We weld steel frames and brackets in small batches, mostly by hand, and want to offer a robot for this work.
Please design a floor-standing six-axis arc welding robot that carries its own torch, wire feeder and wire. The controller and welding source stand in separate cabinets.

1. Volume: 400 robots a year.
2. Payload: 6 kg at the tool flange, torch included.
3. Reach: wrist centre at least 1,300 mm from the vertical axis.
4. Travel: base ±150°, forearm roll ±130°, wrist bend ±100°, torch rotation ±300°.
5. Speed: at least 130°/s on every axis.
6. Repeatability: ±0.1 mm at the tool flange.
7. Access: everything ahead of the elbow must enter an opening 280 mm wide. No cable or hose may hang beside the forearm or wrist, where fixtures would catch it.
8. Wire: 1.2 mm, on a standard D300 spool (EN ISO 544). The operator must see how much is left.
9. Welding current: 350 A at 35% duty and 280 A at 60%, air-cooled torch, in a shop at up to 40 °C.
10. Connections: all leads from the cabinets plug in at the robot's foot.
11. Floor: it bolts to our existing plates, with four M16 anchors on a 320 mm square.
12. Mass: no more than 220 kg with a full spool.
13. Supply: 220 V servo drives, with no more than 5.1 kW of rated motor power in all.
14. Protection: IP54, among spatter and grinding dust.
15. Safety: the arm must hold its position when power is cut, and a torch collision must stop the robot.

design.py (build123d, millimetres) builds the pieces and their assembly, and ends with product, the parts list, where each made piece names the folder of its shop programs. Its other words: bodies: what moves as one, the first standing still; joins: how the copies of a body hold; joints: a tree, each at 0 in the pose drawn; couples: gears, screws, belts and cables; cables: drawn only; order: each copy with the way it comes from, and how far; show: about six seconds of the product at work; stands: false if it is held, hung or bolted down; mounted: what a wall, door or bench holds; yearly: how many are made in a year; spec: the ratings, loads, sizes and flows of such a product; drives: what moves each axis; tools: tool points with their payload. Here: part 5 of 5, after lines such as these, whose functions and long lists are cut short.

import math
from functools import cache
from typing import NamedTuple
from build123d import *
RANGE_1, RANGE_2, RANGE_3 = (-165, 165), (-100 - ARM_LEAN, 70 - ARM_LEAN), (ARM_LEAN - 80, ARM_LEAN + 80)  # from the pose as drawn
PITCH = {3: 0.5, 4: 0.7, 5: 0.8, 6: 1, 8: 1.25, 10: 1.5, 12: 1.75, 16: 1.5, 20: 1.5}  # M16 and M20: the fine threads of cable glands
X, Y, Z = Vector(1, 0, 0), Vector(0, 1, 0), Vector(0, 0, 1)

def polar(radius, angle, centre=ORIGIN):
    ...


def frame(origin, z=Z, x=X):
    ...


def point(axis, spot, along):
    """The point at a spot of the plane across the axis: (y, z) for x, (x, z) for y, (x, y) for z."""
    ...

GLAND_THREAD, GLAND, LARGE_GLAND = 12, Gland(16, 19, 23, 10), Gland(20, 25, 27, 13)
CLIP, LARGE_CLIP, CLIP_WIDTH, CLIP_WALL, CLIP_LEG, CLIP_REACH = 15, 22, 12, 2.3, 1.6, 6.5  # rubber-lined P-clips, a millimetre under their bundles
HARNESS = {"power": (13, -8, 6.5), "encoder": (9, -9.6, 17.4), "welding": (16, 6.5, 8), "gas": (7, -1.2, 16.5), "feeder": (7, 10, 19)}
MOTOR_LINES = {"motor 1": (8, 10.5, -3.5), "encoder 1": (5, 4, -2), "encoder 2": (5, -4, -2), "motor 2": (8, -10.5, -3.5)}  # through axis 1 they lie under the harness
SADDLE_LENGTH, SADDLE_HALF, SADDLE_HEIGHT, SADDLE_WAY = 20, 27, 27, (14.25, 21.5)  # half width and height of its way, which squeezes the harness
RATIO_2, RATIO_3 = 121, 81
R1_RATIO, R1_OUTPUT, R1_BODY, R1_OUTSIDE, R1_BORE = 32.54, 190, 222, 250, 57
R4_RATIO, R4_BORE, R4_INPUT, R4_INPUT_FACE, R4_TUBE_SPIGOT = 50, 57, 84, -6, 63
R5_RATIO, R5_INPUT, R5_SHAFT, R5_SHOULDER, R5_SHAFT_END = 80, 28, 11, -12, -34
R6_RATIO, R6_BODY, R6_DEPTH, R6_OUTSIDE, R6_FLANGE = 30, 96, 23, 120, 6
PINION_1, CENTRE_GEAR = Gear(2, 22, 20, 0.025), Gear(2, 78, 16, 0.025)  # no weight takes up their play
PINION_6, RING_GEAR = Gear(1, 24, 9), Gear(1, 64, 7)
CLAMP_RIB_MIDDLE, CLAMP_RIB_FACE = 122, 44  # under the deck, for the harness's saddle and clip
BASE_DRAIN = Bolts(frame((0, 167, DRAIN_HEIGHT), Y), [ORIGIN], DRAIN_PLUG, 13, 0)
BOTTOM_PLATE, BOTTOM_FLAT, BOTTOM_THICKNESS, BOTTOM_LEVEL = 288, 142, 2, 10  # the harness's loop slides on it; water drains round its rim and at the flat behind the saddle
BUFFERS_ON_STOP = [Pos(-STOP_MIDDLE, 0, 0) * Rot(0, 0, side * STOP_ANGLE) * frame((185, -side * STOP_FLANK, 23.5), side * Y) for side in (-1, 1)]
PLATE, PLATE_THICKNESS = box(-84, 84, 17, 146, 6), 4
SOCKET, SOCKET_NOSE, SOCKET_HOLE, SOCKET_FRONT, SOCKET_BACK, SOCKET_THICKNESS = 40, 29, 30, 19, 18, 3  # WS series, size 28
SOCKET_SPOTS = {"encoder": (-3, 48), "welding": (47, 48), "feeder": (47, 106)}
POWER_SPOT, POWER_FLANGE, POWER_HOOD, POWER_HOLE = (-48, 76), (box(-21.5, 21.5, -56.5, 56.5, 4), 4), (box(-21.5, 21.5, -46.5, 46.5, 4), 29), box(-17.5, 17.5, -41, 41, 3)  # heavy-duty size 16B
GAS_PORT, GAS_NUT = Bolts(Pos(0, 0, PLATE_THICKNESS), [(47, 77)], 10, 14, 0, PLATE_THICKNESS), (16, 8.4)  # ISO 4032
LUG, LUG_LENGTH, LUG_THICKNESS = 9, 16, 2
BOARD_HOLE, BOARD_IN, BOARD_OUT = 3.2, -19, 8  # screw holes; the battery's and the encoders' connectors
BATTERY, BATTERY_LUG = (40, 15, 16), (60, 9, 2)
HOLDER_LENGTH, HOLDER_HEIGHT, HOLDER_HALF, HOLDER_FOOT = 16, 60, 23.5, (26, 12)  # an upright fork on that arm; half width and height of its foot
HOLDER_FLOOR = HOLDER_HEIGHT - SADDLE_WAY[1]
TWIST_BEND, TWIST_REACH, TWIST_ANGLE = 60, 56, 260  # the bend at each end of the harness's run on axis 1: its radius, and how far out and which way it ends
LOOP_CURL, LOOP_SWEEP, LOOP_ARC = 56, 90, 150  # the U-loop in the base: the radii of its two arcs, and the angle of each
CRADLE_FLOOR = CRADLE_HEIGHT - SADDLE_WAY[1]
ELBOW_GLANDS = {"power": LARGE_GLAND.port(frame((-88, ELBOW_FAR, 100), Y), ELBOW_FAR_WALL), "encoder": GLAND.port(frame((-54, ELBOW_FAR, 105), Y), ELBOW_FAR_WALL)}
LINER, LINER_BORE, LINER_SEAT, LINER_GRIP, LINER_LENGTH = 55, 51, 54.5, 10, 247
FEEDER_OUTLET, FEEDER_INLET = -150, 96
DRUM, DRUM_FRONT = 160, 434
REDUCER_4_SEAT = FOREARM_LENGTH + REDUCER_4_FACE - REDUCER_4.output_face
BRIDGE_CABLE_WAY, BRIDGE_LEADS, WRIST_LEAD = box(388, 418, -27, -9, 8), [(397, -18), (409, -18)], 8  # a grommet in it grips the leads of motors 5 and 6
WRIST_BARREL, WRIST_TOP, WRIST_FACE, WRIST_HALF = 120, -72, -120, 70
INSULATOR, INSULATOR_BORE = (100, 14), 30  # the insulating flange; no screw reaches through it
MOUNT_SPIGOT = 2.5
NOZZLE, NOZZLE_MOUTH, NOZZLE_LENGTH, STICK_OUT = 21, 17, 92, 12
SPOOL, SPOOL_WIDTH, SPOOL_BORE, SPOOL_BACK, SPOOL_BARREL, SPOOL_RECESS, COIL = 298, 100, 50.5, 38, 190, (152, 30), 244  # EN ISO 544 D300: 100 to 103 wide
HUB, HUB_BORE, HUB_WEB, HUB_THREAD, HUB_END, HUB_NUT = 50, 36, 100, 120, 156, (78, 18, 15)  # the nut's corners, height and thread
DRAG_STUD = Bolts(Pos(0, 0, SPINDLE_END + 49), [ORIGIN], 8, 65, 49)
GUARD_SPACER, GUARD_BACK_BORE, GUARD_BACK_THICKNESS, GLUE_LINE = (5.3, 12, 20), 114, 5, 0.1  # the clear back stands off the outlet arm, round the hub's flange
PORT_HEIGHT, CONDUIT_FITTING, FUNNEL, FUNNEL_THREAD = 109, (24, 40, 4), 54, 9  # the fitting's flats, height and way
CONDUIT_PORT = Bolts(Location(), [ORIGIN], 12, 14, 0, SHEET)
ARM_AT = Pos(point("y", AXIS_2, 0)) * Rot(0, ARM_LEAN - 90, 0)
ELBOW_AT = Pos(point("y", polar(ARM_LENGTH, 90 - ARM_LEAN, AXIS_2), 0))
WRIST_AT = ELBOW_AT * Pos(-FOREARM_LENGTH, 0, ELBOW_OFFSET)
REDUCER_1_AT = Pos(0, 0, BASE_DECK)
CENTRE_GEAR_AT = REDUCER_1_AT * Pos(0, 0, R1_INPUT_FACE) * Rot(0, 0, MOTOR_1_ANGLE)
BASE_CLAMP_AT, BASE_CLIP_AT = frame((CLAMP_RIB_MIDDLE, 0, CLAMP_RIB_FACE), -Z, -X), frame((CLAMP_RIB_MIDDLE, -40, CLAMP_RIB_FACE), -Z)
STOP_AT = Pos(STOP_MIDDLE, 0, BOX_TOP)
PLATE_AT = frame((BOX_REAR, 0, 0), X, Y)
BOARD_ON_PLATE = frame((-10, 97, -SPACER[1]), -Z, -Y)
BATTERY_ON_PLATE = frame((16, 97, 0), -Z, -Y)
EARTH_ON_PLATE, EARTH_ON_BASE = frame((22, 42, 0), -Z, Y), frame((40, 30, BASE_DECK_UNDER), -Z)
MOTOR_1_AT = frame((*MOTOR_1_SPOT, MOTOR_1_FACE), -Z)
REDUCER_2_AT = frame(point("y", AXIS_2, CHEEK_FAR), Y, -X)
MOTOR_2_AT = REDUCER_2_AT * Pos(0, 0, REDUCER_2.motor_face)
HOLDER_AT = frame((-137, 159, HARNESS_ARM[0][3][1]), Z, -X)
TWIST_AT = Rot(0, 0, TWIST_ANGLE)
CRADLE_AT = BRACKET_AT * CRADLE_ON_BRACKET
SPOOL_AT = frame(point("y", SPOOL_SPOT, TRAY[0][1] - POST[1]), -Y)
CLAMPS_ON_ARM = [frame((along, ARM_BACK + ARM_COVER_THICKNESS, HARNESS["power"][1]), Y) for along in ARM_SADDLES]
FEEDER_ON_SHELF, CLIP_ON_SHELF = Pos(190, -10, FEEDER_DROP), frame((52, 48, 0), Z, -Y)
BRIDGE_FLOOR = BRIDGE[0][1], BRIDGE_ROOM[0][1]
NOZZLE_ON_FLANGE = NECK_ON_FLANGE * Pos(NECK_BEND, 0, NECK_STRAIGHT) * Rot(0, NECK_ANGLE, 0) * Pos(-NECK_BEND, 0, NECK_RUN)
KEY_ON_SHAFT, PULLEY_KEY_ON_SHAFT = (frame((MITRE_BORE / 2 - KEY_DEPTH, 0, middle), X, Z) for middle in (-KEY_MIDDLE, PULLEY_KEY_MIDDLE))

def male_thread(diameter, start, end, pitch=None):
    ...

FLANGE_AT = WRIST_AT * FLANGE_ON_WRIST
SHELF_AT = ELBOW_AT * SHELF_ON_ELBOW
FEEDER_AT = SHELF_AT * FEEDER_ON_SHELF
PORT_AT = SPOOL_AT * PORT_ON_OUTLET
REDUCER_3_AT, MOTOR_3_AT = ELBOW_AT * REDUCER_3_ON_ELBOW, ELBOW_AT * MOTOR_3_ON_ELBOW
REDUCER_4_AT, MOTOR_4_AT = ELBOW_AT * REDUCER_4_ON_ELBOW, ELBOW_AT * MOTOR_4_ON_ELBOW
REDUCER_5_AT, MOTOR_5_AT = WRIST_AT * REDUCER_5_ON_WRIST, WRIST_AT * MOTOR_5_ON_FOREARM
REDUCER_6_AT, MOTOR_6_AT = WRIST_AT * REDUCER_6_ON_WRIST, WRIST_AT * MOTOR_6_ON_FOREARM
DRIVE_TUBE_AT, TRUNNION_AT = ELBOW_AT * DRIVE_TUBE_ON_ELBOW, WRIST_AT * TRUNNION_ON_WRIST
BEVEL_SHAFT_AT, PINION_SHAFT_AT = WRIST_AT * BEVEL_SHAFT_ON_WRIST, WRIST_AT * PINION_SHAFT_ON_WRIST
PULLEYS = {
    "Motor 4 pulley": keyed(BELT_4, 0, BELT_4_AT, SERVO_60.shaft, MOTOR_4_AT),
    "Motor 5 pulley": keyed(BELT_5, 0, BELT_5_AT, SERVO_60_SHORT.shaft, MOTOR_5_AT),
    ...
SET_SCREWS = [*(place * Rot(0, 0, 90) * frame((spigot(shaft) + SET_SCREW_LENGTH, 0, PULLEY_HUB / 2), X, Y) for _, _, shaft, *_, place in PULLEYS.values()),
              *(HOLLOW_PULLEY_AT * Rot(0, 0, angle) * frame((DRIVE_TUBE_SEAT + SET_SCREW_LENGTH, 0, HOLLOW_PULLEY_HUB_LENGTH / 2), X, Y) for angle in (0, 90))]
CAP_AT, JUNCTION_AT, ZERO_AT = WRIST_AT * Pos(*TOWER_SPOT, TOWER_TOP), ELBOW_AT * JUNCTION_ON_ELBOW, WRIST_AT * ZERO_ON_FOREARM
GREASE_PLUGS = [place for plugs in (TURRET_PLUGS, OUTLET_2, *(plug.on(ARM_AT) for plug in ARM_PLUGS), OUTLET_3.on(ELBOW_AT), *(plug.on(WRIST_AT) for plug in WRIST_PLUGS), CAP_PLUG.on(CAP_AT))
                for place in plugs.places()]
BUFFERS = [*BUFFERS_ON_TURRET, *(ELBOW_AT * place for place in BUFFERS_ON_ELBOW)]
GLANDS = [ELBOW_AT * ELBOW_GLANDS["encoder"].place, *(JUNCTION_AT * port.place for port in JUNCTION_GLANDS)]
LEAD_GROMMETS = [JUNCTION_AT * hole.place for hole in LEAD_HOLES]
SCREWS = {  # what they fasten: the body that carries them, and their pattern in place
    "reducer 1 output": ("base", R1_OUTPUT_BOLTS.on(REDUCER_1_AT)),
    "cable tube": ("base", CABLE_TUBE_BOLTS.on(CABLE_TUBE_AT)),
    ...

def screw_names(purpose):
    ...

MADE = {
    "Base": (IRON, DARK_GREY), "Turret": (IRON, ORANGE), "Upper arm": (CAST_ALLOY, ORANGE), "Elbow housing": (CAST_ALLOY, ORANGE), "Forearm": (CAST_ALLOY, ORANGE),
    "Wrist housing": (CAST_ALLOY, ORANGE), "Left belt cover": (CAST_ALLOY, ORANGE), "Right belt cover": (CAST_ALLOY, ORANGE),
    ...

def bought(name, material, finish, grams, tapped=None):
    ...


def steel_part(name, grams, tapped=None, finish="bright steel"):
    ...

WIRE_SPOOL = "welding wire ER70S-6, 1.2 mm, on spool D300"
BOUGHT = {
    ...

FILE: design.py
    "Insulating bush": bought("insulating flanged bush 6.2 x 9 x 4.5, collar 20 x 4", "phenolic laminate", "brown plastic", 1.8),
    "Spool": bought(WIRE_SPOOL, "PS", "#333335 plastic", 700), "Wire coil": bought(WIRE_SPOOL, "steel", "copper", 11000),
    "Spool hub": bought("spool hub 50 mm with drive pin", "PA6-GF30", "black plastic", 260, male_thread(HUB, HUB_END, HUB_THREAD, 2)),
    "Hub nut": bought("spool hub nut M50x2", "PA6-GF30", "#333335 plastic", 60, [{"male": False, "d": HUB, "pitch": 2, "from": [0, 0, 0], "to": [0, 0, HUB_NUT[2]]}]),
    "Friction washer": bought("friction washer 24.5 x 35 x 2", "phenolic laminate", "brown plastic", 1), "Hub washer": steel_part("shaft end washer 8.4 x 35 x 3", 21),
    "Keeper washer": steel_part("large or penny washer ISO7093 M8, 24 x 2, zinc steel", 6.2, None, "zinc steel"), "Keeper nut": {"bought": f"ISO4035 M{DRAG_STUD.size}"},
    "Drag stud": {"bought": f"ROD M{DRAG_STUD.size}x{DRAG_STUD.length}"}, "Drag nut": {"bought": f"ISO7040 M{DRAG_STUD.size}"},
    "Conduit fitting": bought("wire conduit quick coupling M12, with insulating liner", "steel", "chrome", 110, male_thread(CONDUIT_PORT.size, 0, -CONDUIT_PORT.length)),
    "Wire funnel": bought("wire inlet funnel nut M12", "PA6", "black plastic", 18, [{"male": False, "d": CONDUIT_PORT.size, "pitch": PITCH[CONDUIT_PORT.size], "from": [0, 0, 0], "to": [0, 0, -FUNNEL_THREAD]}]),
    "Guard spacer": bought("spacer sleeve {} x {} x {}".format(*GUARD_SPACER), "aluminium", "aluminium", 4.5),
}


def copies(*names):
    return [name if name.rpartition("-")[2].isdigit() else f"{name}-1" for name in names]


def numbered(name, *numbers):
    return [f"{name}-{number}" for number in numbers]


TORCH_PARTS = ["Collision mount", "Torch neck", "Neck clamp", "Gas nozzle", "Contact tip"]
BODIES = {
    "base": ["Base"],
    "turret": ["Turret", "Reducer 1 case", "Case 1 O-ring", "Cable tube seal", "Motor 1", "Motor 2", *numbered("Large motor O-ring", 1, 2), "Harness holder", *numbered("Harness clamp", 1, 2), "Reducer 2 case",
               "Case 2 O-ring", "Input 2 seal", *numbered("Grease plug", 1, 2, 3), *numbered("Buffer", 1, 2), "Harness bracket", "Harness cradle", "Spool post", "Spindle", "Friction washer", "Drag spring",
               "Keeper washer", "Keeper nut", "Hub washer", "Drag stud", "Drag nut", "Spool guard", "Guard back", *numbered("Guard spacer", 1, 2, 3), "Outlet arm", "Conduit fitting", "Wire funnel"],
    "centre gear": ["Reducer 1 input", "Centre gear"],
    "rotor 1": ["Motor 1 shaft", "Motor pinion", "End washer-1"],
    "rotor 2": ["Motor 2 shaft", "Reducer 2 input gear"],
    "spool": ["Spool hub", "Spool", "Wire coil", "Hub nut"],
    "upper arm": ["Upper arm", "Arm cover", "Reducer 2 output", "Output 2 O-ring", "Reducer 3 output", "Output 3 O-ring", *numbered("Dowel", 2, 3), *numbered("Grease plug", 4, 5),
                  *numbered("Harness saddle", 2, 3)],
    "elbow": ["Elbow housing", "Reducer 3 case", "Case 3 O-ring", "Input 3 seal", "Motor 3", "Motor 3 O-ring", "Motor 4", "Nut plate", "Belt 4", "Tube bearing outer ring",
              "Belt case cover", "Terminal strip", "Junction box", "Reducer 4 housing", "Feeder shelf", "Feeder pad", "Wire feeder", *numbered("Insulating bush", 1, 2, 3), *numbered("Washer M6", 1, 2, 3),
              "Encoder strip", "Large cable gland", *numbered("Cable gland", 1, 2, 3), *numbered("Lead grommet", 1, 2, 3, 4), "Large cable clip", *numbered("Dowel", 4, 5), *numbered("Buffer", 3, 4), "Grease plug-6"],
    "rotor 3": ["Motor 3 shaft", "Reducer 3 input gear"],
    "rotor 4": ["Motor 4 shaft", "Motor 4 pulley", "Set screw-1"],
    "drive tube": ["Drive tube", "Reducer 4 wave generator", "Hollow pulley", *numbered("Set screw", 6, 7), "Tube bearing inner ring"],
    "forearm": ["Forearm", "Reducer 4 output", "Liner", "Left belt cover", "Right belt cover", "Zero plate", *numbered("Wrist motor", 1, 2), *numbered("Motor plate", 1, 2), "Belt 5", "Belt 6",
                "Reducer carrier", "Reducer 5 housing", "Trunnion bearing outer ring", "Bearing retainer", "Bridge grommet", "Zero dowel"],
    "rotor 5": ["Wrist motor shaft-1", "Motor 5 pulley", "Set screw-2"],
    "wave generator 5": ["Reducer 5 wave generator", "Reducer 5 pulley", "Set screw-3"],
    "rotor 6": ["Wrist motor shaft-2", "Motor 6 pulley", "Set screw-4"],
    "wrist": ["Wrist housing", "Reducer 5 output", "Trunnion", "Trunnion bearing inner ring", *numbered("Shaft bearing outer ring", 1, 2, 3, 4), "Tower cap", "Reducer 6 housing", "Flange seal",
              *numbered("Grease plug", 7, 8, 9, 10)],
    "bevel shaft": ["Bevel shaft", "Bevel shaft pulley", "Set screw-5", "Mitre gear-1", "Key-1", "Key-3", "Washer M3-1", *numbered("Shaft bearing inner ring", 1, 2)],
    "pinion shaft": ["Pinion shaft", "Mitre gear-2", "Key-2", "Washer M3-2", *numbered("Shaft bearing inner ring", 3, 4)],
    "ring gear": ["Ring gear", "Reducer 6 wave generator"],
    "flange": ["Tool flange", "Cable sleeve", "Reducer 6 output", "Tool dowel", "Insulating flange", *TORCH_PARTS],
}


def axis_of(place):
    return [round(value, 6) for value in Plane(place).z_dir]


def hinge(name, on, moves, place, limits=None, **more):
    return {"name": name, "type": "hinge", "on": on, "moves": moves, "at": list(place.position), "axis": axis_of(place), **({"range": limits} if limits else {}), **more}


def rotor(body, on, place):
    return hinge(body, on, body, place)


def couple(follows, drive, between, **more):
    return {"follows": follows, "drive": drive, "between": copies(*between), **more}


def drive(joint, motor_piece, copy, rated, peak, speed, **more):
    return {"joint": joint, "by": [f"{motor_piece}-{copy}", f"{motor_piece} shaft-{copy}"], "rated": rated, "peak": peak, "speed": speed, "brake": True, **more}


def put(names, way=None, travel=0):
    step = {"put": [name if name.startswith("@") else copies(name)[0] for name in ([names] if isinstance(names, str) else names)]}
    return {**step, "from": list(way), "travel": travel} if way is not None else step


def along(names, place, travel, sign=1):
    """Comes in along the place's z."""
    return put(names, [sign * value for value in axis_of(place)], travel)


def fasten(purpose, travel=0):
    bolts = SCREWS[purpose][1]
    return along(screw_names(purpose), bolts.place, travel or bolts.length + 2)


def group(name, *steps):
    return {"group": name, "steps": list(steps)}


def in_place(name, how):
    # An endless belt is laid round the motor's pulley, slid onto the plain one with the motor slid in, and tensioned by sliding the motor back
    return {**put(name), "in_place": how}


def pulley_steps(name, sign=1):
    number = list(PULLEYS).index(name)
    return along(name, PULLEYS[name][-1], 40, sign), along(f"Set screw-{number + 1}", SET_SCREWS[number], 10)


def screwed_in(name, places, *numbers, travel=14):
    return [along(f"{name}-{number}", places[number - 1], travel) for number in numbers]


def small_bearing(number, way, travel):
    return put([f"Shaft bearing inner ring-{number}", f"Shaft bearing outer ring-{number}"], way, travel)


def mitre_steps(number, place, purpose):
    return along(f"Mitre gear-{number}", place, 70), along(f"Washer M3-{number}", place, 60), fasten(purpose)


def wrist_motor_group(axis_number, copy, place):
    return group(f"motor {axis_number}", put([f"Wrist motor-{copy}", f"Wrist motor shaft-{copy}"]), along(f"Motor plate-{copy}", place, 40), fasten(f"motor {axis_number}"),
                 *pulley_steps(f"Motor {axis_number} pulley"))


ORDER = [
    put("Base"), along("Drain plug", BASE_DRAIN.place, 16), put(numbered("Stop dowel", 1, 2), Z, 20),
    group("stop block", put("Stop block"), *screwed_in("Small buffer", [STOP_AT * place for place in BUFFERS_ON_STOP], 1, 2)),
    put("@stop block", Z, 40), fasten("stop block"),
    group("reducer 1", put(["Reducer 1 case", "Reducer 1 output", "Reducer 1 input"]), put("Case 1 O-ring", Z, 30), put("Output 1 O-ring", -Z, 10), put("Dowel-1", -Z, 20), put("Centre gear", Z, 20), fasten("centre gear")),
    group("turret", put("Turret"), put("@reducer 1", -Z, 100), fasten("reducer 1 case"), put("Cable tube seal", Z, 200), *screwed_in("Grease plug", GREASE_PLUGS, 1, 2, 3),
          *screwed_in("Buffer", BUFFERS, 1, 2), put("Harness bracket", Z, 10), fasten("harness bracket")),
    group("cable tube", put("Cable tube"), put("Cable tube O-ring", Z, 180), put("Tube bush-1", -Z, 14)),
    put("@turret", Z, 60), fasten("reducer 1 output"), put("@cable tube", -Z, 260), fasten("cable tube"), put("Tube bush-2", Z, 14), put("Earth lug-2", -Z, 10), fasten("base earth"),
    put("Harness saddle-1", -Z, 10), fasten("base saddle"), put("Cable clip-1", -Z, 10), fasten("base clip"),
    put("Bottom plate", -Z, 14), fasten("bottom plate"), put("Harness cradle", Z, 10), put("Harness clamp-2", Z, 10), fasten("harness cradle"),
    group("motor 1", put(["Motor 1", "Motor 1 shaft"]), put("Large motor O-ring-1", -Z, 70), put("Motor pinion", -Z, 60), put("End washer-1", -Z, 10), fasten("pinion")),
    put("@motor 1", Z, 140), fasten("motor 1"),
    put("Input 2 seal", Y, 40),
    group("reducer 2", put(["Reducer 2 case", "Reducer 2 output"]), put("Case 2 O-ring", -Y, 20), put("Output 2 O-ring", Y, 10), put("Dowel-2", Y, 20)),
    put("@reducer 2", Y, 60), fasten("reducer 2 case"), put("Upper arm", Y, 100), fasten("reducer 2 output"),
    group("motor 2", put(["Motor 2", "Motor 2 shaft"]), put("Large motor O-ring-2", Y, 70), put("Reducer 2 input gear", Y, 60), fasten("input gear 2")),
    put("@motor 2", -Y, 160), fasten("motor 2"),
    group("reducer 3", put(["Reducer 3 case", "Reducer 3 output"]), put("Case 3 O-ring", -Y, 20), put("Output 3 O-ring", Y, 10), put("Dowel-3", Y, 20)),
    group("elbow", put("Elbow housing"), put("Large cable gland", Y, 14), *screwed_in("Cable gland", GLANDS, 1), *screwed_in("Buffer", BUFFERS, 3, 4), *screwed_in("Grease plug", GREASE_PLUGS, 6),
          put(numbered("Dowel", 4, 5), X, 14), put("Input 3 seal", Y, 60), put("@reducer 3", Y, 60), fasten("reducer 3 case")),
    put("@elbow", -Y, 80), fasten("reducer 3 output"), put(numbered("Grease plug", 4, 5), Y, 30),
    group("motor 3", put(["Motor 3", "Motor 3 shaft"]), put("Motor 3 O-ring", Y, 50), put("Reducer 3 input gear", Y, 40), fasten("input gear 3")),
    put("@motor 3", -Y, 150), fasten("motor 3"),
    group("pinion shaft", put("Pinion shaft"), small_bearing(4, Z, 80), along("Key-2", PINION_SHAFT_AT * KEY_ON_SHAFT, 5)),
    group("reducer 6", put(["Reducer 6 housing", "Reducer 6 output", "Reducer 6 wave generator"]), put("Ring gear", Z, 15), fasten("ring gear")),
    group("tool flange", put("Tool flange"), put("Cable sleeve", -Z, 75), put("Tool dowel", -Z, 20)),
    group("wrist", put("Wrist housing"), put("Flange seal", -Z, 50), small_bearing(3, Z, 70), put("@pinion shaft", -Z, 120), *mitre_steps(2, PINION_SHAFT_AT, "pinion shaft"), put("Tower cap", Z, 12),
          put("@reducer 6", -Z, 50), fasten("reducer 6 housing"), put("@tool flange", -Z, 80), fasten("tool flange"), *screwed_in("Grease plug", GREASE_PLUGS, 7, 8, 9, 10)),
    group("bevel shaft", put("Bevel shaft"), small_bearing(2, Y, 45)),
    group("trunnion", put("Trunnion"), small_bearing(1, Y, 10), put("@bevel shaft", -Y, 50), along("Key-1", BEVEL_SHAFT_AT * KEY_ON_SHAFT, 25),
          *mitre_steps(1, BEVEL_SHAFT_AT, "bevel shaft"), put(["Trunnion bearing inner ring", "Trunnion bearing outer ring"], -Y, 45)),
    group("reducer 5", put(["Reducer 5 housing", "Reducer 5 output", "Reducer 5 wave generator"]), *pulley_steps("Reducer 5 pulley")),
    wrist_motor_group(5, 1, MOTOR_5_AT), wrist_motor_group(6, 2, MOTOR_6_AT),
    group("reducer 4", put(["Reducer 4 housing", "Reducer 4 output", "Reducer 4 wave generator"]), put("Drive tube", X, 10), fasten("drive tube"), put("Hollow pulley", X, 45),
          along("Set screw-6", SET_SCREWS[5], 12), along("Set screw-7", SET_SCREWS[6], 12)),
    group("forearm", put("Forearm"), put("Liner", X, 60), put("Bridge grommet", -Z, 14), put("@wrist", -X, 140), put("@trunnion", -Y, 70), fasten("trunnion"),
          along("Key-3", BEVEL_SHAFT_AT * PULLEY_KEY_ON_SHAFT, 10), *pulley_steps("Bevel shaft pulley", -1), put("Bearing retainer", -Y, 40), fasten("retainer"),
          put("@reducer 5", Y, 70), fasten("reducer 5 output"), put("Reducer carrier", Y, 45), fasten("reducer 5 housing"), fasten("carrier"),
          put("@motor 5", Y, 150), put("@motor 6", -Y, 150), in_place("Belt 5", "wound"), in_place("Belt 6", "wound"), fasten("motor 5 plate"), fasten("motor 6 plate"),
          put("Left belt cover", -Y, 20), fasten("left cover"), put("Right belt cover", Y, 20), fasten("right cover"), put("Zero dowel", -X, 10), put("Zero plate", -X, 10), fasten("zero plate"),
          put("@reducer 4", X, 250), fasten("reducer 4 output")),
    group("motor 4", put(["Motor 4", "Motor 4 shaft"]), *pulley_steps("Motor 4 pulley")),
    put("@motor 4", -X, 50), put("Nut plate", X, 30), fasten("motor 4"),  # slack, until the cover carries the drive tube and the belt is tensioned
    put("@forearm", -X, 220), fasten("reducer 4 housing"), in_place("Belt 4", "wound"),
    put(["Tube bearing inner ring", "Tube bearing outer ring"], X, 15),  # warmed to 80 C, it slides on
    put("Belt case cover", X, 25), fasten("belt case"),
    group("junction box", put("Junction box"), *screwed_in("Cable gland", GLANDS, 2, 3), *screwed_in("Lead grommet", LEAD_GROMMETS, 1, 2, 3, 4, travel=8)),
    put("Terminal strip", -Y, 20), fasten("terminals"), put("Encoder strip", -Y, 20), fasten("encoder strip"), put("@junction box", -Y, 25), fasten("junction box"),
    put("Arm cover", Y, 20), fasten("arm cover"), put(numbered("Harness saddle", 2, 3), Y, 10), fasten("arm saddle 0"), fasten("arm saddle 1"),
    put("Harness holder", Z, 10), fasten("harness holder", 55), put("Harness clamp", Z, 10), fasten("harness clamp"),
    group("connector plate", put("Connector plate"), put("Gas coupling", X, 16), put("Gas nut", -X, 15),
          *(step for name in ("power", *SOCKET_SPOTS) for step in (put(f"{name.title()} socket", X, 25), fasten(f"{name} socket"))), put("Earth lug-1", -X, 10), fasten("plate earth"),
          put(numbered("Board spacer", 1, 2, 3, 4), -X, 10), put("Battery board", -X, 20), fasten("board"), put("Encoder battery", -X, 25), fasten("battery")),
    put("@connector plate", X, 40), fasten("connector plate"),
    put("Feeder shelf", X, 60), fasten("shelf"), put("Large cable clip", Z, 10), fasten("shelf clip"), put("Feeder pad", Z, 20), put("Wire feeder", X, 160),
    put(numbered("Insulating bush", 1, 2, 3), -Z, 10), put(numbered("Washer M6", 1, 2, 3), -Z, 10), fasten("feeder"),
    group("guard", put("Guard back"), put("Spool guard", -Y, 10)),
    group("spool stand", put("Spool post"), put("Outlet arm", -Y, 10), fasten("outlet arm"), put("Spindle", -Y, 10), fasten("spindle"), put("Drag stud", -Y, 20),
          put("Spool hub", -Y, 130), put("Keeper washer", -Y, 60), put("Keeper nut", -Y, 60), put("Friction washer", -Y, 60), put("Drag spring", -Y, 60), put("Hub washer", -Y, 32), put("Drag nut", -Y, 30),
          along("Conduit fitting", PORT_AT, 20), along("Wire funnel", PORT_AT, 15, -1), put(numbered("Guard spacer", 1, 2, 3), -Y, 10), put("@guard", -Y, 140), fasten("guard")),
    put("@spool stand", -Y, 160), fasten("post"),
    put(["Spool", "Wire coil"], -Y, 130), put("Hub nut", -Y, 30),
    put("Insulating flange", -Z, 12), fasten("insulating flange"), put(TORCH_PARTS, -Z, 20), *(put(screw, -Z, 80) for screw in screw_names("torch")),
]

# The electrics. The controller, its six drivers and the welding source stand in cabinets; every line ends at the connector plate.
#   Motor power: 220 V three-phase from the drivers, behind the cabinet's breaker, on the power socket. Rated / peak current, core size and poles:
#     motor 1: 6.5 / 19 A and motor 2: 9 / 27 A, 1.5 mm2, a cable each, on the socket's six 40 A poles;
#     motor 3: 4.5 / 13 A, 1.5 mm2; motor 4: 2.8 / 8.4 A and motors 5 and 6: 1.6 / 4.8 A, 0.75 mm2, on twelve of its 16 A poles.
#     Motors 3 to 6 share the arm's power cable as far as the 16 A terminal strip.
#   Earth: from the power socket's leading pole to a lug on the plate and one on the base, and by a core of each power cable to the motors' frames, which bond turret, elbow and forearm.
#   Brakes: 24 V, 0.3 to 0.8 A each, from the drivers' brake outputs, on the socket's other poles, a pair in each motor's power cable.
#   Encoders: 5 V, 0.1 A each, and RS-485, from the drivers, on the encoder socket and, for motors 3 to 6, a shielded strip of their own; 3.6 V, 0.2 mA in all, from the battery through the battery board.
#   Feeder motor and gas valve: 24 V, 4 A, from the welding source, on the feeder socket. The collision sensor's loop returns in the torch cable and the feeder cable.
#   Welding current: 350 A at 35% duty and 280 A at 60% (217 A rms), 70 mm2 (260 A in a bundle at 40 C), from the welding socket to the feeder's outlet, and on in the torch cable; it returns through the work's clamp.
#   The cabinet's two-channel stop circuit (stop buttons, collision sensor) removes the drivers' torque, drops the brakes and cuts the arc.
# The harness is clamped on both sides of axes 1 to 3, so that no pull or twist reaches a socket or a terminal
# Through axis 1 its nine lines lie untied and greased: a U-loop in the base swings with the turret and pays out length, and a straight run on the axis, hung from the cradle, takes the twist
# The torch cable's wave in the forearm pays out as the wrist straightens, and the conduit's bow as the arm reaches forward
HOME, EARTH_GREEN = Location(), "#7fae2a plastic"
HARNESS_MIDDLE = 11  # above a saddle's floor
ROBOT_CABLE, ROBOT_HOSE = (f"torsion-rated robot {kind}, PUR, +/-360 deg/m" for kind in ("cable", "gas hose"))
CLIP_LANES = {"motor 1": (-3.5, 11), "encoder 1": (-2, 5), "motor 2": (3.5, 8.5), "encoder 2": (2, 14.5)}  # in a clip, across and above its floor


def via(body, spot, way, place=HOME):
    start = (place * Pos(*spot)).position
    return [body, list(start), list(((place * Pos(Vector(spot) + Vector(way))).position - start).normalized())]


def cable(diameter, *through, finish="black rubber", **more):
    return {"d": diameter, "finish": finish, **more, "through": list(through)}


def held(body, place, lane, length, sign=1):
    """Straight through a saddle or clip."""
    return [via(body, (sign * end * length / 2, *lane), sign * X, place) for end in (-1, 1)]


def bundled(line, body, *stations, place=HOME):
    """A line in its lane of the harness; each station is the harness's middle, its heading, and the way that its top faces."""
    _, across, height = (HARNESS | MOTOR_LINES)[line]
    frames = [place * frame(spot, Vector(way).cross(Vector(top)).cross(Vector(way)), way) for spot, way, top in stations]
    return [via(body, (0, across, height - HARNESS_MIDDLE), X, station) for station in frames]


def socket_back(spot, du=0, dv=0):
    return via("base", (spot[0] + du, spot[1] + dv, PLATE_THICKNESS - SOCKET_BACK), -Z, PLATE_AT)


def twist_bend(level, angles):
    """Stations on the bend that meets axis 1 at that level."""
    return [(point("y", polar(TWIST_BEND, angle, (TWIST_REACH, level)), 0), point("y", polar(1, angle - 90), 0), point("y", polar(1, angle), 0)) for angle in angles]


def through_axis_1(line, first=0):
    """Round the U-loop from that station on, sinking to the bottom plate, then up the axis and over into the cradle."""
    low, high = BOTTOM_LEVEL + HARNESS_MIDDLE + 1, CLAMP_RIB_FACE - HARNESS_MIDDLE
    curl = (TWIST_REACH, -LOOP_CURL)
    sweep = polar(LOOP_CURL - LOOP_SWEEP, 90 - LOOP_ARC, curl)
    loop = [(point("z", polar(LOOP_SWEEP, 90 - left, sweep) if left > LOOP_ARC else polar(LOOP_CURL, 90 - left, curl), low + (high - low) * left / 360), point("z", polar(1, 180 - left), 0), -Z)
            for left in range(2 * LOOP_ARC, 0, -30)]
    floor = CRADLE_AT * Pos(0, 0, CRADLE_FLOOR)
    return [*bundled(line, "base", *loop[first:], *twist_bend(low + TWIST_BEND, (270, 247.5, 225, 202.5, 180)), place=TWIST_AT),
            *bundled(line, "turret", *twist_bend(floor.position.Z + HARNESS_MIDDLE - TWIST_BEND, (180, 157.5, 135, 112.5)), place=TWIST_AT),
            *held("turret", floor, (HARNESS | MOTOR_LINES)[line][1:], HOLDER_LENGTH)]


def to_arm(line):
    """Clamped in the base, up through axis 1, down from the cradle to the holder, round the shoulder in a loop, and through both saddles on the upper arm's back."""
    lane = HARNESS[line][1:]
    return [*held("base", BASE_CLAMP_AT, lane, SADDLE_LENGTH), *through_axis_1(line),
            *bundled(line, "turret", ((-27, -113, 469), (-0.5, -0.9, -1), (-0.2, -0.9, 1)), ((-41, -125, 437), (-0.4, 0, -1), (-0.5, -0.9, 0)), ((-56, -107, 398), (-0.3, 1, -0.9), (-0.9, -0.8, -0.6)),
                     ((-58, -55, 378), (0.2, 0.9, -0.1), (-1, 0.1, -0.5)), ((-41, -7, 371), (0.4, 1.1, -0.2), (-0.8, 0.2, -0.1)), ((-33, 50, 362), (-0.2, 1.1, -0.1), (-1.1, 0.1, 0.3)),
                     ((-45, 91, 357), (-0.3, 1, -0.1), (-1, -0.3, 0.8)), ((-69, 136, 351), (-1, 1, -0.1), (-0.4, -0.4, 1))),
            *held("turret", HOLDER_AT * Pos(0, 0, HOLDER_FLOOR), lane, HOLDER_LENGTH),
            *bundled(line, "turret", ((-204, 142, 393), (-0.32, -0.3, 1), X), ((-195, 139, 483), (0.4, 0, 1), (1, 0.6, -0.4))),
            *bundled(line, "upper arm", ((-110, 136, 596), (1, 0, 0.85), (0.2, 1, -0.2))),
            *(spot for place in CLAMPS_ON_ARM for spot in held("upper arm", ARM_AT * place, lane, SADDLE_LENGTH))]


def to_feeder(line, lane):
    """Over axis 3 in an arch, and through the clip on the shelf."""
    return [*bundled(line, "elbow", ((28, 188, -20), (1, 0.1, 0.8), (-0.1, 1, -0.1)), ((60, 188, 35), (0.2, -0.1, 1), (-0.1, 1, 0)), ((63, 174, 95), (-0.1, -0.6, 1), (-0.2, 1, 1)), place=ELBOW_AT),
            *held("elbow", SHELF_AT * CLIP_ON_SHELF, lane, CLIP_WIDTH)]


def through_gland(line):
    return [via("elbow", (0, 0, height), -Z, ELBOW_AT * ELBOW_GLANDS[line].place) for height in (LARGE_GLAND.height, -GLAND_THREAD)]


def to_turret_motor(line, start, before, after, *onward):
    return cable(MOTOR_LINES[line][0], start, before, *held("base", BASE_CLIP_AT, CLIP_LANES[line], CLIP_WIDTH, -1), after, *through_axis_1(line, 2), *onward, bought=ROBOT_CABLE)


def from_junction_box(number, diameter, start, *onward):
    return cable(diameter, via("elbow", *start, JUNCTION_AT), via("elbow", (0, 0, 0), Z, LEAD_GROMMETS[number]), *onward)

def to_wrist_motor(number, start, loop, lane, rise, *onward):
    """From the junction box's gland, round the belt case, along the liner beside the torch cable, and up through the bridge's grommet."""
    return cable(WRIST_LEAD, via("elbow", *start, JUNCTION_AT), *(via("elbow", (0, 0, height), Z, GLANDS[number + 1]) for height in (-GLAND_THREAD, GLAND.height)), *loop,
                 via("elbow", (LINER_LENGTH - LINER_GRIP + REDUCER_4_SEAT, *lane), -X, WRIST_AT), via("forearm", (DRUM_FRONT + 4, *lane), -X, WRIST_AT), via("forearm", *rise, WRIST_AT),
                 via("forearm", (*BRIDGE_LEADS[number], sum(BRIDGE_FLOOR) / 2), Z, WRIST_AT), *onward, bought=ROBOT_CABLE)


WIRE_TIP = FLANGE_AT * NOZZLE_ON_FLANGE * Pos(0, 0, NOZZLE_LENGTH + STICK_OUT)
CABLES = [
    cable(HARNESS["power"][0], socket_back(POWER_SPOT, 0, -4), via("base", (213, -28, 55), (-1, 0.4, -0.3)), *to_arm("power"),  # power and brakes, motors 3 to 6
          via("elbow", (16, 153, 23), (0.1, -0.8, 1), ELBOW_AT), via("elbow", (11, 136, 48), (-0.5, -0.7, 1), ELBOW_AT), *through_gland("power"), via("elbow", (-98, -96, 118.5), (0, -1, 0.25), ELBOW_AT), bought=ROBOT_CABLE),
    cable(HARNESS["encoder"][0], socket_back(SOCKET_SPOTS["encoder"], 4, -5), via("base", (204, -6, 32), (-1, -0.1, -0.2)), *to_arm("encoder"),  # encoders 3 to 6
          via("elbow", (32, 156, 15), (0, -1, 0.8), ELBOW_AT), via("elbow", (-7, 108, 73), (-1, -0.5, 0.7), ELBOW_AT), *through_gland("encoder"), via("elbow", (-84, -46, 119), (-1, -1, 0), ELBOW_AT), via("elbow", (-132, -97, 117), (-0.6, -1, 0), ELBOW_AT), bought=ROBOT_CABLE),
    cable(HARNESS["welding"][0], socket_back(SOCKET_SPOTS["welding"]), via("base", (219, 28, 44), (-1, -0.4, -0.1)), *to_arm("welding"), *to_feeder("welding", (3, 11)),  # welding current
          via("elbow", (-135, 12, -44), (0, -0.8, 1), FEEDER_AT), via("elbow", (FEEDER_OUTLET + 15, -4, -16.5), (0, -0.6, 1), FEEDER_AT), bought=ROBOT_CABLE),
    cable(HARNESS["gas"][0], via("base", (*GAS_PORT.spots[0], PLATE_THICKNESS - GAS_PORT.length), -Z, PLATE_AT), via("base", (199, 5, 45), (-1, -0.3, -0.6)), *to_arm("gas"), *to_feeder("gas", (-5.5, 18.5)),  # shielding gas
          via("elbow", (-122, 12, -33), (1, -0.7, 0.2), FEEDER_AT), via("elbow", (-83, 2, -40), X, FEEDER_AT), bought=ROBOT_HOSE),
    cable(HARNESS["feeder"][0], socket_back(SOCKET_SPOTS["feeder"]), via("base", (202, 35, 47), (-1, -0.4, -0.9)), *to_arm("feeder"), *to_feeder("feeder", (2, 21)),  # feeder, gas valve, collision sensor
          via("elbow", (-123, 24, -46), (1, -0.8, 0.2), FEEDER_AT), via("elbow", (-83, 16, -48), X, FEEDER_AT), bought=ROBOT_CABLE),
    to_turret_motor("motor 1", socket_back(POWER_SPOT, 4, -32), via("base", (209, -34, 37), (-1, 0.1, -0.1)), via("base", (28, 24, 49), (-1, 1, 0.1)),
                    via("turret", (4, -113, 445), (0.4, -0.4, -1.1)), via("turret", (29, -97, 378), (0.3, 0.5, -1.1)), via("turret", (78, -70, 326), X)),
    to_turret_motor("encoder 1", socket_back(SOCKET_SPOTS["encoder"], -6, -3), via("base", (231, -16, 38), (-1, -0.2, 0.2)), via("base", (30, 11, 55), (-1, 1, -0.1)),
                    via("turret", (-9, -98, 451), (0.2, -0.2, -1)), via("turret", (20, -56, 416), (0.9, 1, 0)), via("turret", (80, -34, 426), X)),
    to_turret_motor("motor 2", socket_back(POWER_SPOT, -8, -22), via("base", (204, -53, 45), (-1, 0.1, -0.2)), via("base", (30, -6, 54), (-0.8, 1, 0)),
                    via("turret", (-72, -118, 472), (-1, -1.1, 0.9)), via("turret", (-91, -124, 516), (-0.2, 0.6, 1)), via("turret", (-140, -82, 540), -X)),
    to_turret_motor("encoder 2", socket_back(SOCKET_SPOTS["encoder"], -5, 5), via("base", (233, -21, 40), (-1, -0.4, -0.6)), via("base", (26, 14, 42), (-1, 0.9, 0.3)),
                    via("turret", (-43, -104, 457), (-1, -0.6, -0.4)), via("turret", (-83, -153, 464), (-0.3, -1, 0.5)), via("turret", (-142, -202, 508), -X)),
    from_junction_box(0, 7, ((12, -2, 10.5), -Y), via("elbow", (-55, -124, 37), (0.8, -0.6, -1), ELBOW_AT), via("elbow", (-47, -130, 15), -Z, ELBOW_AT)),  # motor 3
    from_junction_box(1, 5, ((-40, -13, 10.5), X), via("elbow", (-95, -135, 60), (0.7, -1, -0.6), ELBOW_AT), via("elbow", (-47, -178, 11), -Z, ELBOW_AT)),  # encoder 3
    from_junction_box(2, 6, ((30, 14, 10.5), Y), via("elbow", (-72, -108, 170), (-0.8, -1, 0.6), ELBOW_AT), via("elbow", (-91, -124, 168), (-1, -0.4, 0), ELBOW_AT)),  # motor 4
    from_junction_box(3, 5, ((-40, 12, 10.5), (1, 0.3, 0)), via("elbow", (-130, -108, 173), (-1, -0.8, 0.4), ELBOW_AT), via("elbow", (-154, -124, 169), (-1, -0.4, 0), ELBOW_AT)),  # encoder 4
    to_wrist_motor(0, ((25, -5, 10.5), (1, -0.6, 0)), [via("elbow", (48, -95, 122), (1, 0.3, 0.4), ELBOW_AT), via("elbow", (77, -42, 179), (-0.7, 1, 0.9), ELBOW_AT)], (-17, -7), ((409, -17.5, 3), (-1, 0, 0.9)),  # motor 6, with brake and encoder
                   via("forearm", (384, -18, 56), (-1, 0, 1), WRIST_AT)),
    to_wrist_motor(1, ((39, 14, 10.5), X), [via("elbow", (42, -97, 147), (1, 0.2, 0.3), ELBOW_AT), via("elbow", (72, -38, 196), (-0.8, 1, 0.7), ELBOW_AT)], (-18, 3), ((417, -18, 11), (-1, 0, 1)),  # motor 5, with brake and encoder
                   via("forearm", (405, 1, 91), (-0.2, 1, 0.5), WRIST_AT), via("forearm", (367, 50, 87), (-1, 0.4, -0.3), WRIST_AT), via("forearm", (312, 56, 76), -X, WRIST_AT)),
    cable(24, via("elbow", (FEEDER_OUTLET, 0, 0), -X, FEEDER_AT), via("forearm", (DRUM_FRONT, 0, 0), -X, WRIST_AT),  # torch cable: current, gas, wire liner, sensor loop
          via("forearm", (320, -30, -16), (-1, -0.1, -0.1), WRIST_AT), via("forearm", (205, 0, 0), (-1, 0.45, 0.35), WRIST_AT), via("forearm", (100, 10, 32), (-1, -0.1, 0), WRIST_AT), via("forearm", (28, 0, 0), (-0.7, 0, -0.7), WRIST_AT),
          via("wrist", (0, 0, WRIST_TOP), -Z, WRIST_AT), via("flange", (0, 0, INSULATOR[1] - MOUNT_SPIGOT), Z, FLANGE_AT)),
    cable(13, via("turret", (0, 0, CONDUIT_FITTING[1]), Z, PORT_AT), via("turret", (504, -160, 646), (1, 0.75, -0.05)), via("turret", (876, 130, 602), (1, 0.75, 0.15)),  # wire conduit
          via("elbow", (1062, 286, 820), (0, 0.2, 1)), via("elbow", (676, 94, 1106), (-1, -0.9, 0.15)), via("elbow", (FEEDER_INLET, 0, 0), -X, FEEDER_AT)),
    cable(1.2, via("turret", (*polar(COIL / 2 + 1, -42), PORT_HEIGHT), (*polar(1, 48), 0), SPOOL_AT), via("turret", (0, 0, -CONDUIT_PORT.length), Z, PORT_AT), finish="copper"),  # welding wire
    cable(1.2, via("flange", (0, 0, -STICK_OUT - 2), Z, WIRE_TIP), via("flange", (0, 0, 0), Z, WIRE_TIP), finish="copper"),
    cable(3.5, socket_back(POWER_SPOT, 8, 30), via("base", (-10, 83, -52), (1, -0.8, 0), PLATE_AT), via("base", (LUG_LENGTH - 5, 0, LUG_THICKNESS), -Z, PLATE_AT * EARTH_ON_PLATE), finish=EARTH_GREEN),  # earth, to the plate
    cable(3.5, via("base", (LUG_LENGTH - 1, 0, LUG_THICKNESS), Z, PLATE_AT * EARTH_ON_PLATE), via("base", (175, 40, 68), (-1, 0, 0)), via("base", (92, 40, 62), (-1, 0, 0)),
          via("base", (LUG_LENGTH - 3, 0, LUG_THICKNESS), -Z, EARTH_ON_BASE), finish=EARTH_GREEN),  # earth, on to the base
    cable(2.5, via("base", (-14, 0, BATTERY[2]), Z, PLATE_AT * BATTERY_ON_PLATE), via("base", (3, 113, -33), (-1, 0.2, 0), PLATE_AT), via("base", (BOARD_IN, 0, 8), -Z, PLATE_AT * BOARD_ON_PLATE)),  # battery to board
    cable(4, via("base", (BOARD_OUT, 0, 8), Z, PLATE_AT * BOARD_ON_PLATE), via("base", (-5, 73, -32), (0.3, -1, 0), PLATE_AT),
          via("base", (SOCKET_SPOTS["encoder"][0] + 3, SOCKET_SPOTS["encoder"][1] + 9, PLATE_THICKNESS - SOCKET_BACK), Z, PLATE_AT)),  # board to encoder lines
]

product = {
    "name": "Six-axis hollow-wrist arc welding robot",
    "yearly": 400,
    "pieces": {**{name: {"folder": name.lower().replace(" ", "_"), "material": material, "finish": finish} for name, (material, finish) in MADE.items()}, **BOUGHT},
    "bodies": {body: copies(*names) + [copy for purpose, (carrier, _) in SCREWS.items() if carrier == body for copy in screw_names(purpose)] for body, names in BODIES.items()},
    # Seals, dowels and bearings are drawn at their nominal sizes: a seal's rim is 0.2 over, and a dowel m6, light in its hole and shut in by the next piece
    # Every screw goes in with medium threadlocker, and the grease plugs with thread sealant; neither is drawn
    "joins": [[*copies(first, second), "press"] for first, second in (
        ("Liner", "Forearm"), ("Tower cap", "Wrist housing"), ("Cable tube seal", "Turret"), ("Input 2 seal", "Turret"), ("Input 3 seal", "Elbow housing"), ("Flange seal", "Wrist housing"),
        ("Dowel-1", "Reducer 1 output"), ("Dowel-2", "Reducer 2 output"), ("Dowel-3", "Reducer 3 output"), ("Dowel-4", "Elbow housing"), ("Dowel-5", "Elbow housing"), ("Stop dowel-1", "Base"), ("Stop dowel-2", "Base"),
        ("Zero dowel", "Forearm"), ("Tool dowel", "Tool flange"), ("Cable sleeve", "Tool flange"), ("Tube bush-1", "Cable tube"), ("Tube bush-2", "Cable tube"), ("Trunnion bearing inner ring", "Trunnion"),
        ("Tube bearing inner ring", "Drive tube"), ("Shaft bearing inner ring-2", "Bevel shaft"), ("Shaft bearing inner ring-4", "Pinion shaft"))] + [[*copies("Spool guard", "Guard back"), "glue"]],
    "joints": [  # each range counts from the pose as drawn
        hinge("axis 1", "base", "turret", REDUCER_1_AT, list(RANGE_1)),
        hinge("axis 2", "turret", "upper arm", REDUCER_2_AT, list(RANGE_2)),
        hinge("axis 3", "upper arm", "elbow", REDUCER_3_AT, list(RANGE_3)),
        hinge("axis 4", "elbow", "forearm", REDUCER_4_AT, [-150, 150]),
        hinge("axis 5", "forearm", "wrist", frame(WRIST_AT.position, Y), [90 - 110, 90 + 110]),
        hinge("axis 6", "wrist", "flange", REDUCER_6_AT, [-360, 360]),
        rotor("centre gear", "turret", CENTRE_GEAR_AT), rotor("rotor 1", "turret", MOTOR_1_AT), rotor("rotor 2", "turret", MOTOR_2_AT), rotor("rotor 3", "elbow", MOTOR_3_AT),
        rotor("drive tube", "elbow", DRIVE_TUBE_AT), rotor("rotor 4", "elbow", MOTOR_4_AT), rotor("wave generator 5", "forearm", REDUCER_5_AT), rotor("rotor 5", "forearm", MOTOR_5_AT),
        rotor("ring gear", "wrist", REDUCER_6_AT), rotor("pinion shaft", "wrist", PINION_SHAFT_AT), rotor("bevel shaft", "wrist", BEVEL_SHAFT_AT), rotor("rotor 6", "forearm", MOTOR_6_AT),
        hinge("spool", "turret", "spool", SPOOL_AT * Pos(0, 0, SPOOL_BACK), holds_by=copies("Friction washer", "Spool hub")),
    ],
    "couples": [
        couple("centre gear", "axis 1", ("Reducer 1 input", "Reducer 1 output"), ratio=-R1_RATIO, unit=True),
        couple("rotor 1", "centre gear", ("Motor pinion", "Centre gear"), ratio=CENTRE_GEAR.teeth / PINION_1.teeth),
        couple("rotor 2", "axis 2", ("Reducer 2 input gear", "Reducer 2 output"), ratio=RATIO_2, unit=True),
        couple("rotor 3", "axis 3", ("Reducer 3 input gear", "Reducer 3 output"), ratio=-RATIO_3, unit=True),
        couple("drive tube", "axis 4", ("Reducer 4 wave generator", "Reducer 4 output"), ratio=R4_RATIO, unit=True),
        couple("rotor 4", "drive tube", ("Motor 4 pulley", "Hollow pulley"), belt="Belt 4-1"),
        couple("wave generator 5", "axis 5", ("Reducer 5 wave generator", "Reducer 5 output"), ratio=R5_RATIO, unit=True),
        couple("rotor 5", "wave generator 5", ("Motor 5 pulley", "Reducer 5 pulley"), belt="Belt 5-1"),
        couple("ring gear", "axis 6", ("Reducer 6 wave generator", "Reducer 6 output"), ratio=-R6_RATIO, unit=True),
        couple("pinion shaft", "ring gear", ("Pinion shaft", "Ring gear"), ratio=RING_GEAR.teeth / PINION_6.teeth),
        couple("bevel shaft", "pinion shaft", ("Mitre gear-1", "Mitre gear-2"), ratio=-1),
        couple("rotor 6", "bevel shaft", ("Motor 6 pulley", "Bevel shaft pulley"), belt="Belt 6-1"),  # axis 5 turns this rotor too, as its drive says
    ],
    "drives": [  # the lesser of the reducer's rating and the motor's torque x ratio x 0.8 (0.75 through a strain wave)
        drive("axis 1", "Motor 1", 1, 378, 1135, 163), drive("axis 2", "Motor 2", 1, 600, 1500, 149), drive("axis 3", "Motor 3", 1, 206, 612, 223),
        drive("axis 4", "Motor 4", 1, 43, 108, 169), drive("axis 5", "Wrist motor", 1, 22, 43, 270), drive("axis 6", "Wrist motor", 2, 27, 50, 398, **{"with": "axis 5"}),
    ],
    "tools": [{"on": "Tool flange-1", "at": list(FLANGE_AT.position), "payload_kg": 6}],
    "cables": CABLES,
    "order": ORDER,
    "show": [
        {"move": {"axis 1": 28, "axis 2": -58, "axis 3": 36, "axis 4": 25, "axis 5": 28, "axis 6": 60}, "seconds": 1.6},
        {"move": {"axis 1": 0, "axis 2": -48, "axis 3": 22, "axis 4": 0, "axis 5": 30, "axis 6": 90, "spool": 40}, "seconds": 1.2, "steady": True},
        {"move": {"axis 1": -28, "axis 2": -58, "axis 3": 36, "axis 4": -25, "axis 5": 28, "axis 6": 120, "spool": 80}, "seconds": 1.2, "steady": True},
        {"move": {"axis 1": -60, "axis 2": -25, "axis 3": 35, "axis 4": -90, "axis 5": 115, "axis 6": -60}, "seconds": 1.3},
        {"move": {"axis 1": 0, "axis 2": 0, "axis 3": 0, "axis 4": 0, "axis 5": 0, "axis 6": 0}, "seconds": 1.4},
    ],
    "stands": False,
    "mounted": ["Base-1"],
    # IP54: the leads enter through glands and sealing grommets, and covers, junction box and wrist are bedded in liquid gasket, which is not drawn
    "spec": {"grams": 180000, "volts": 220, "watts": 5100, "ip": 54},
}
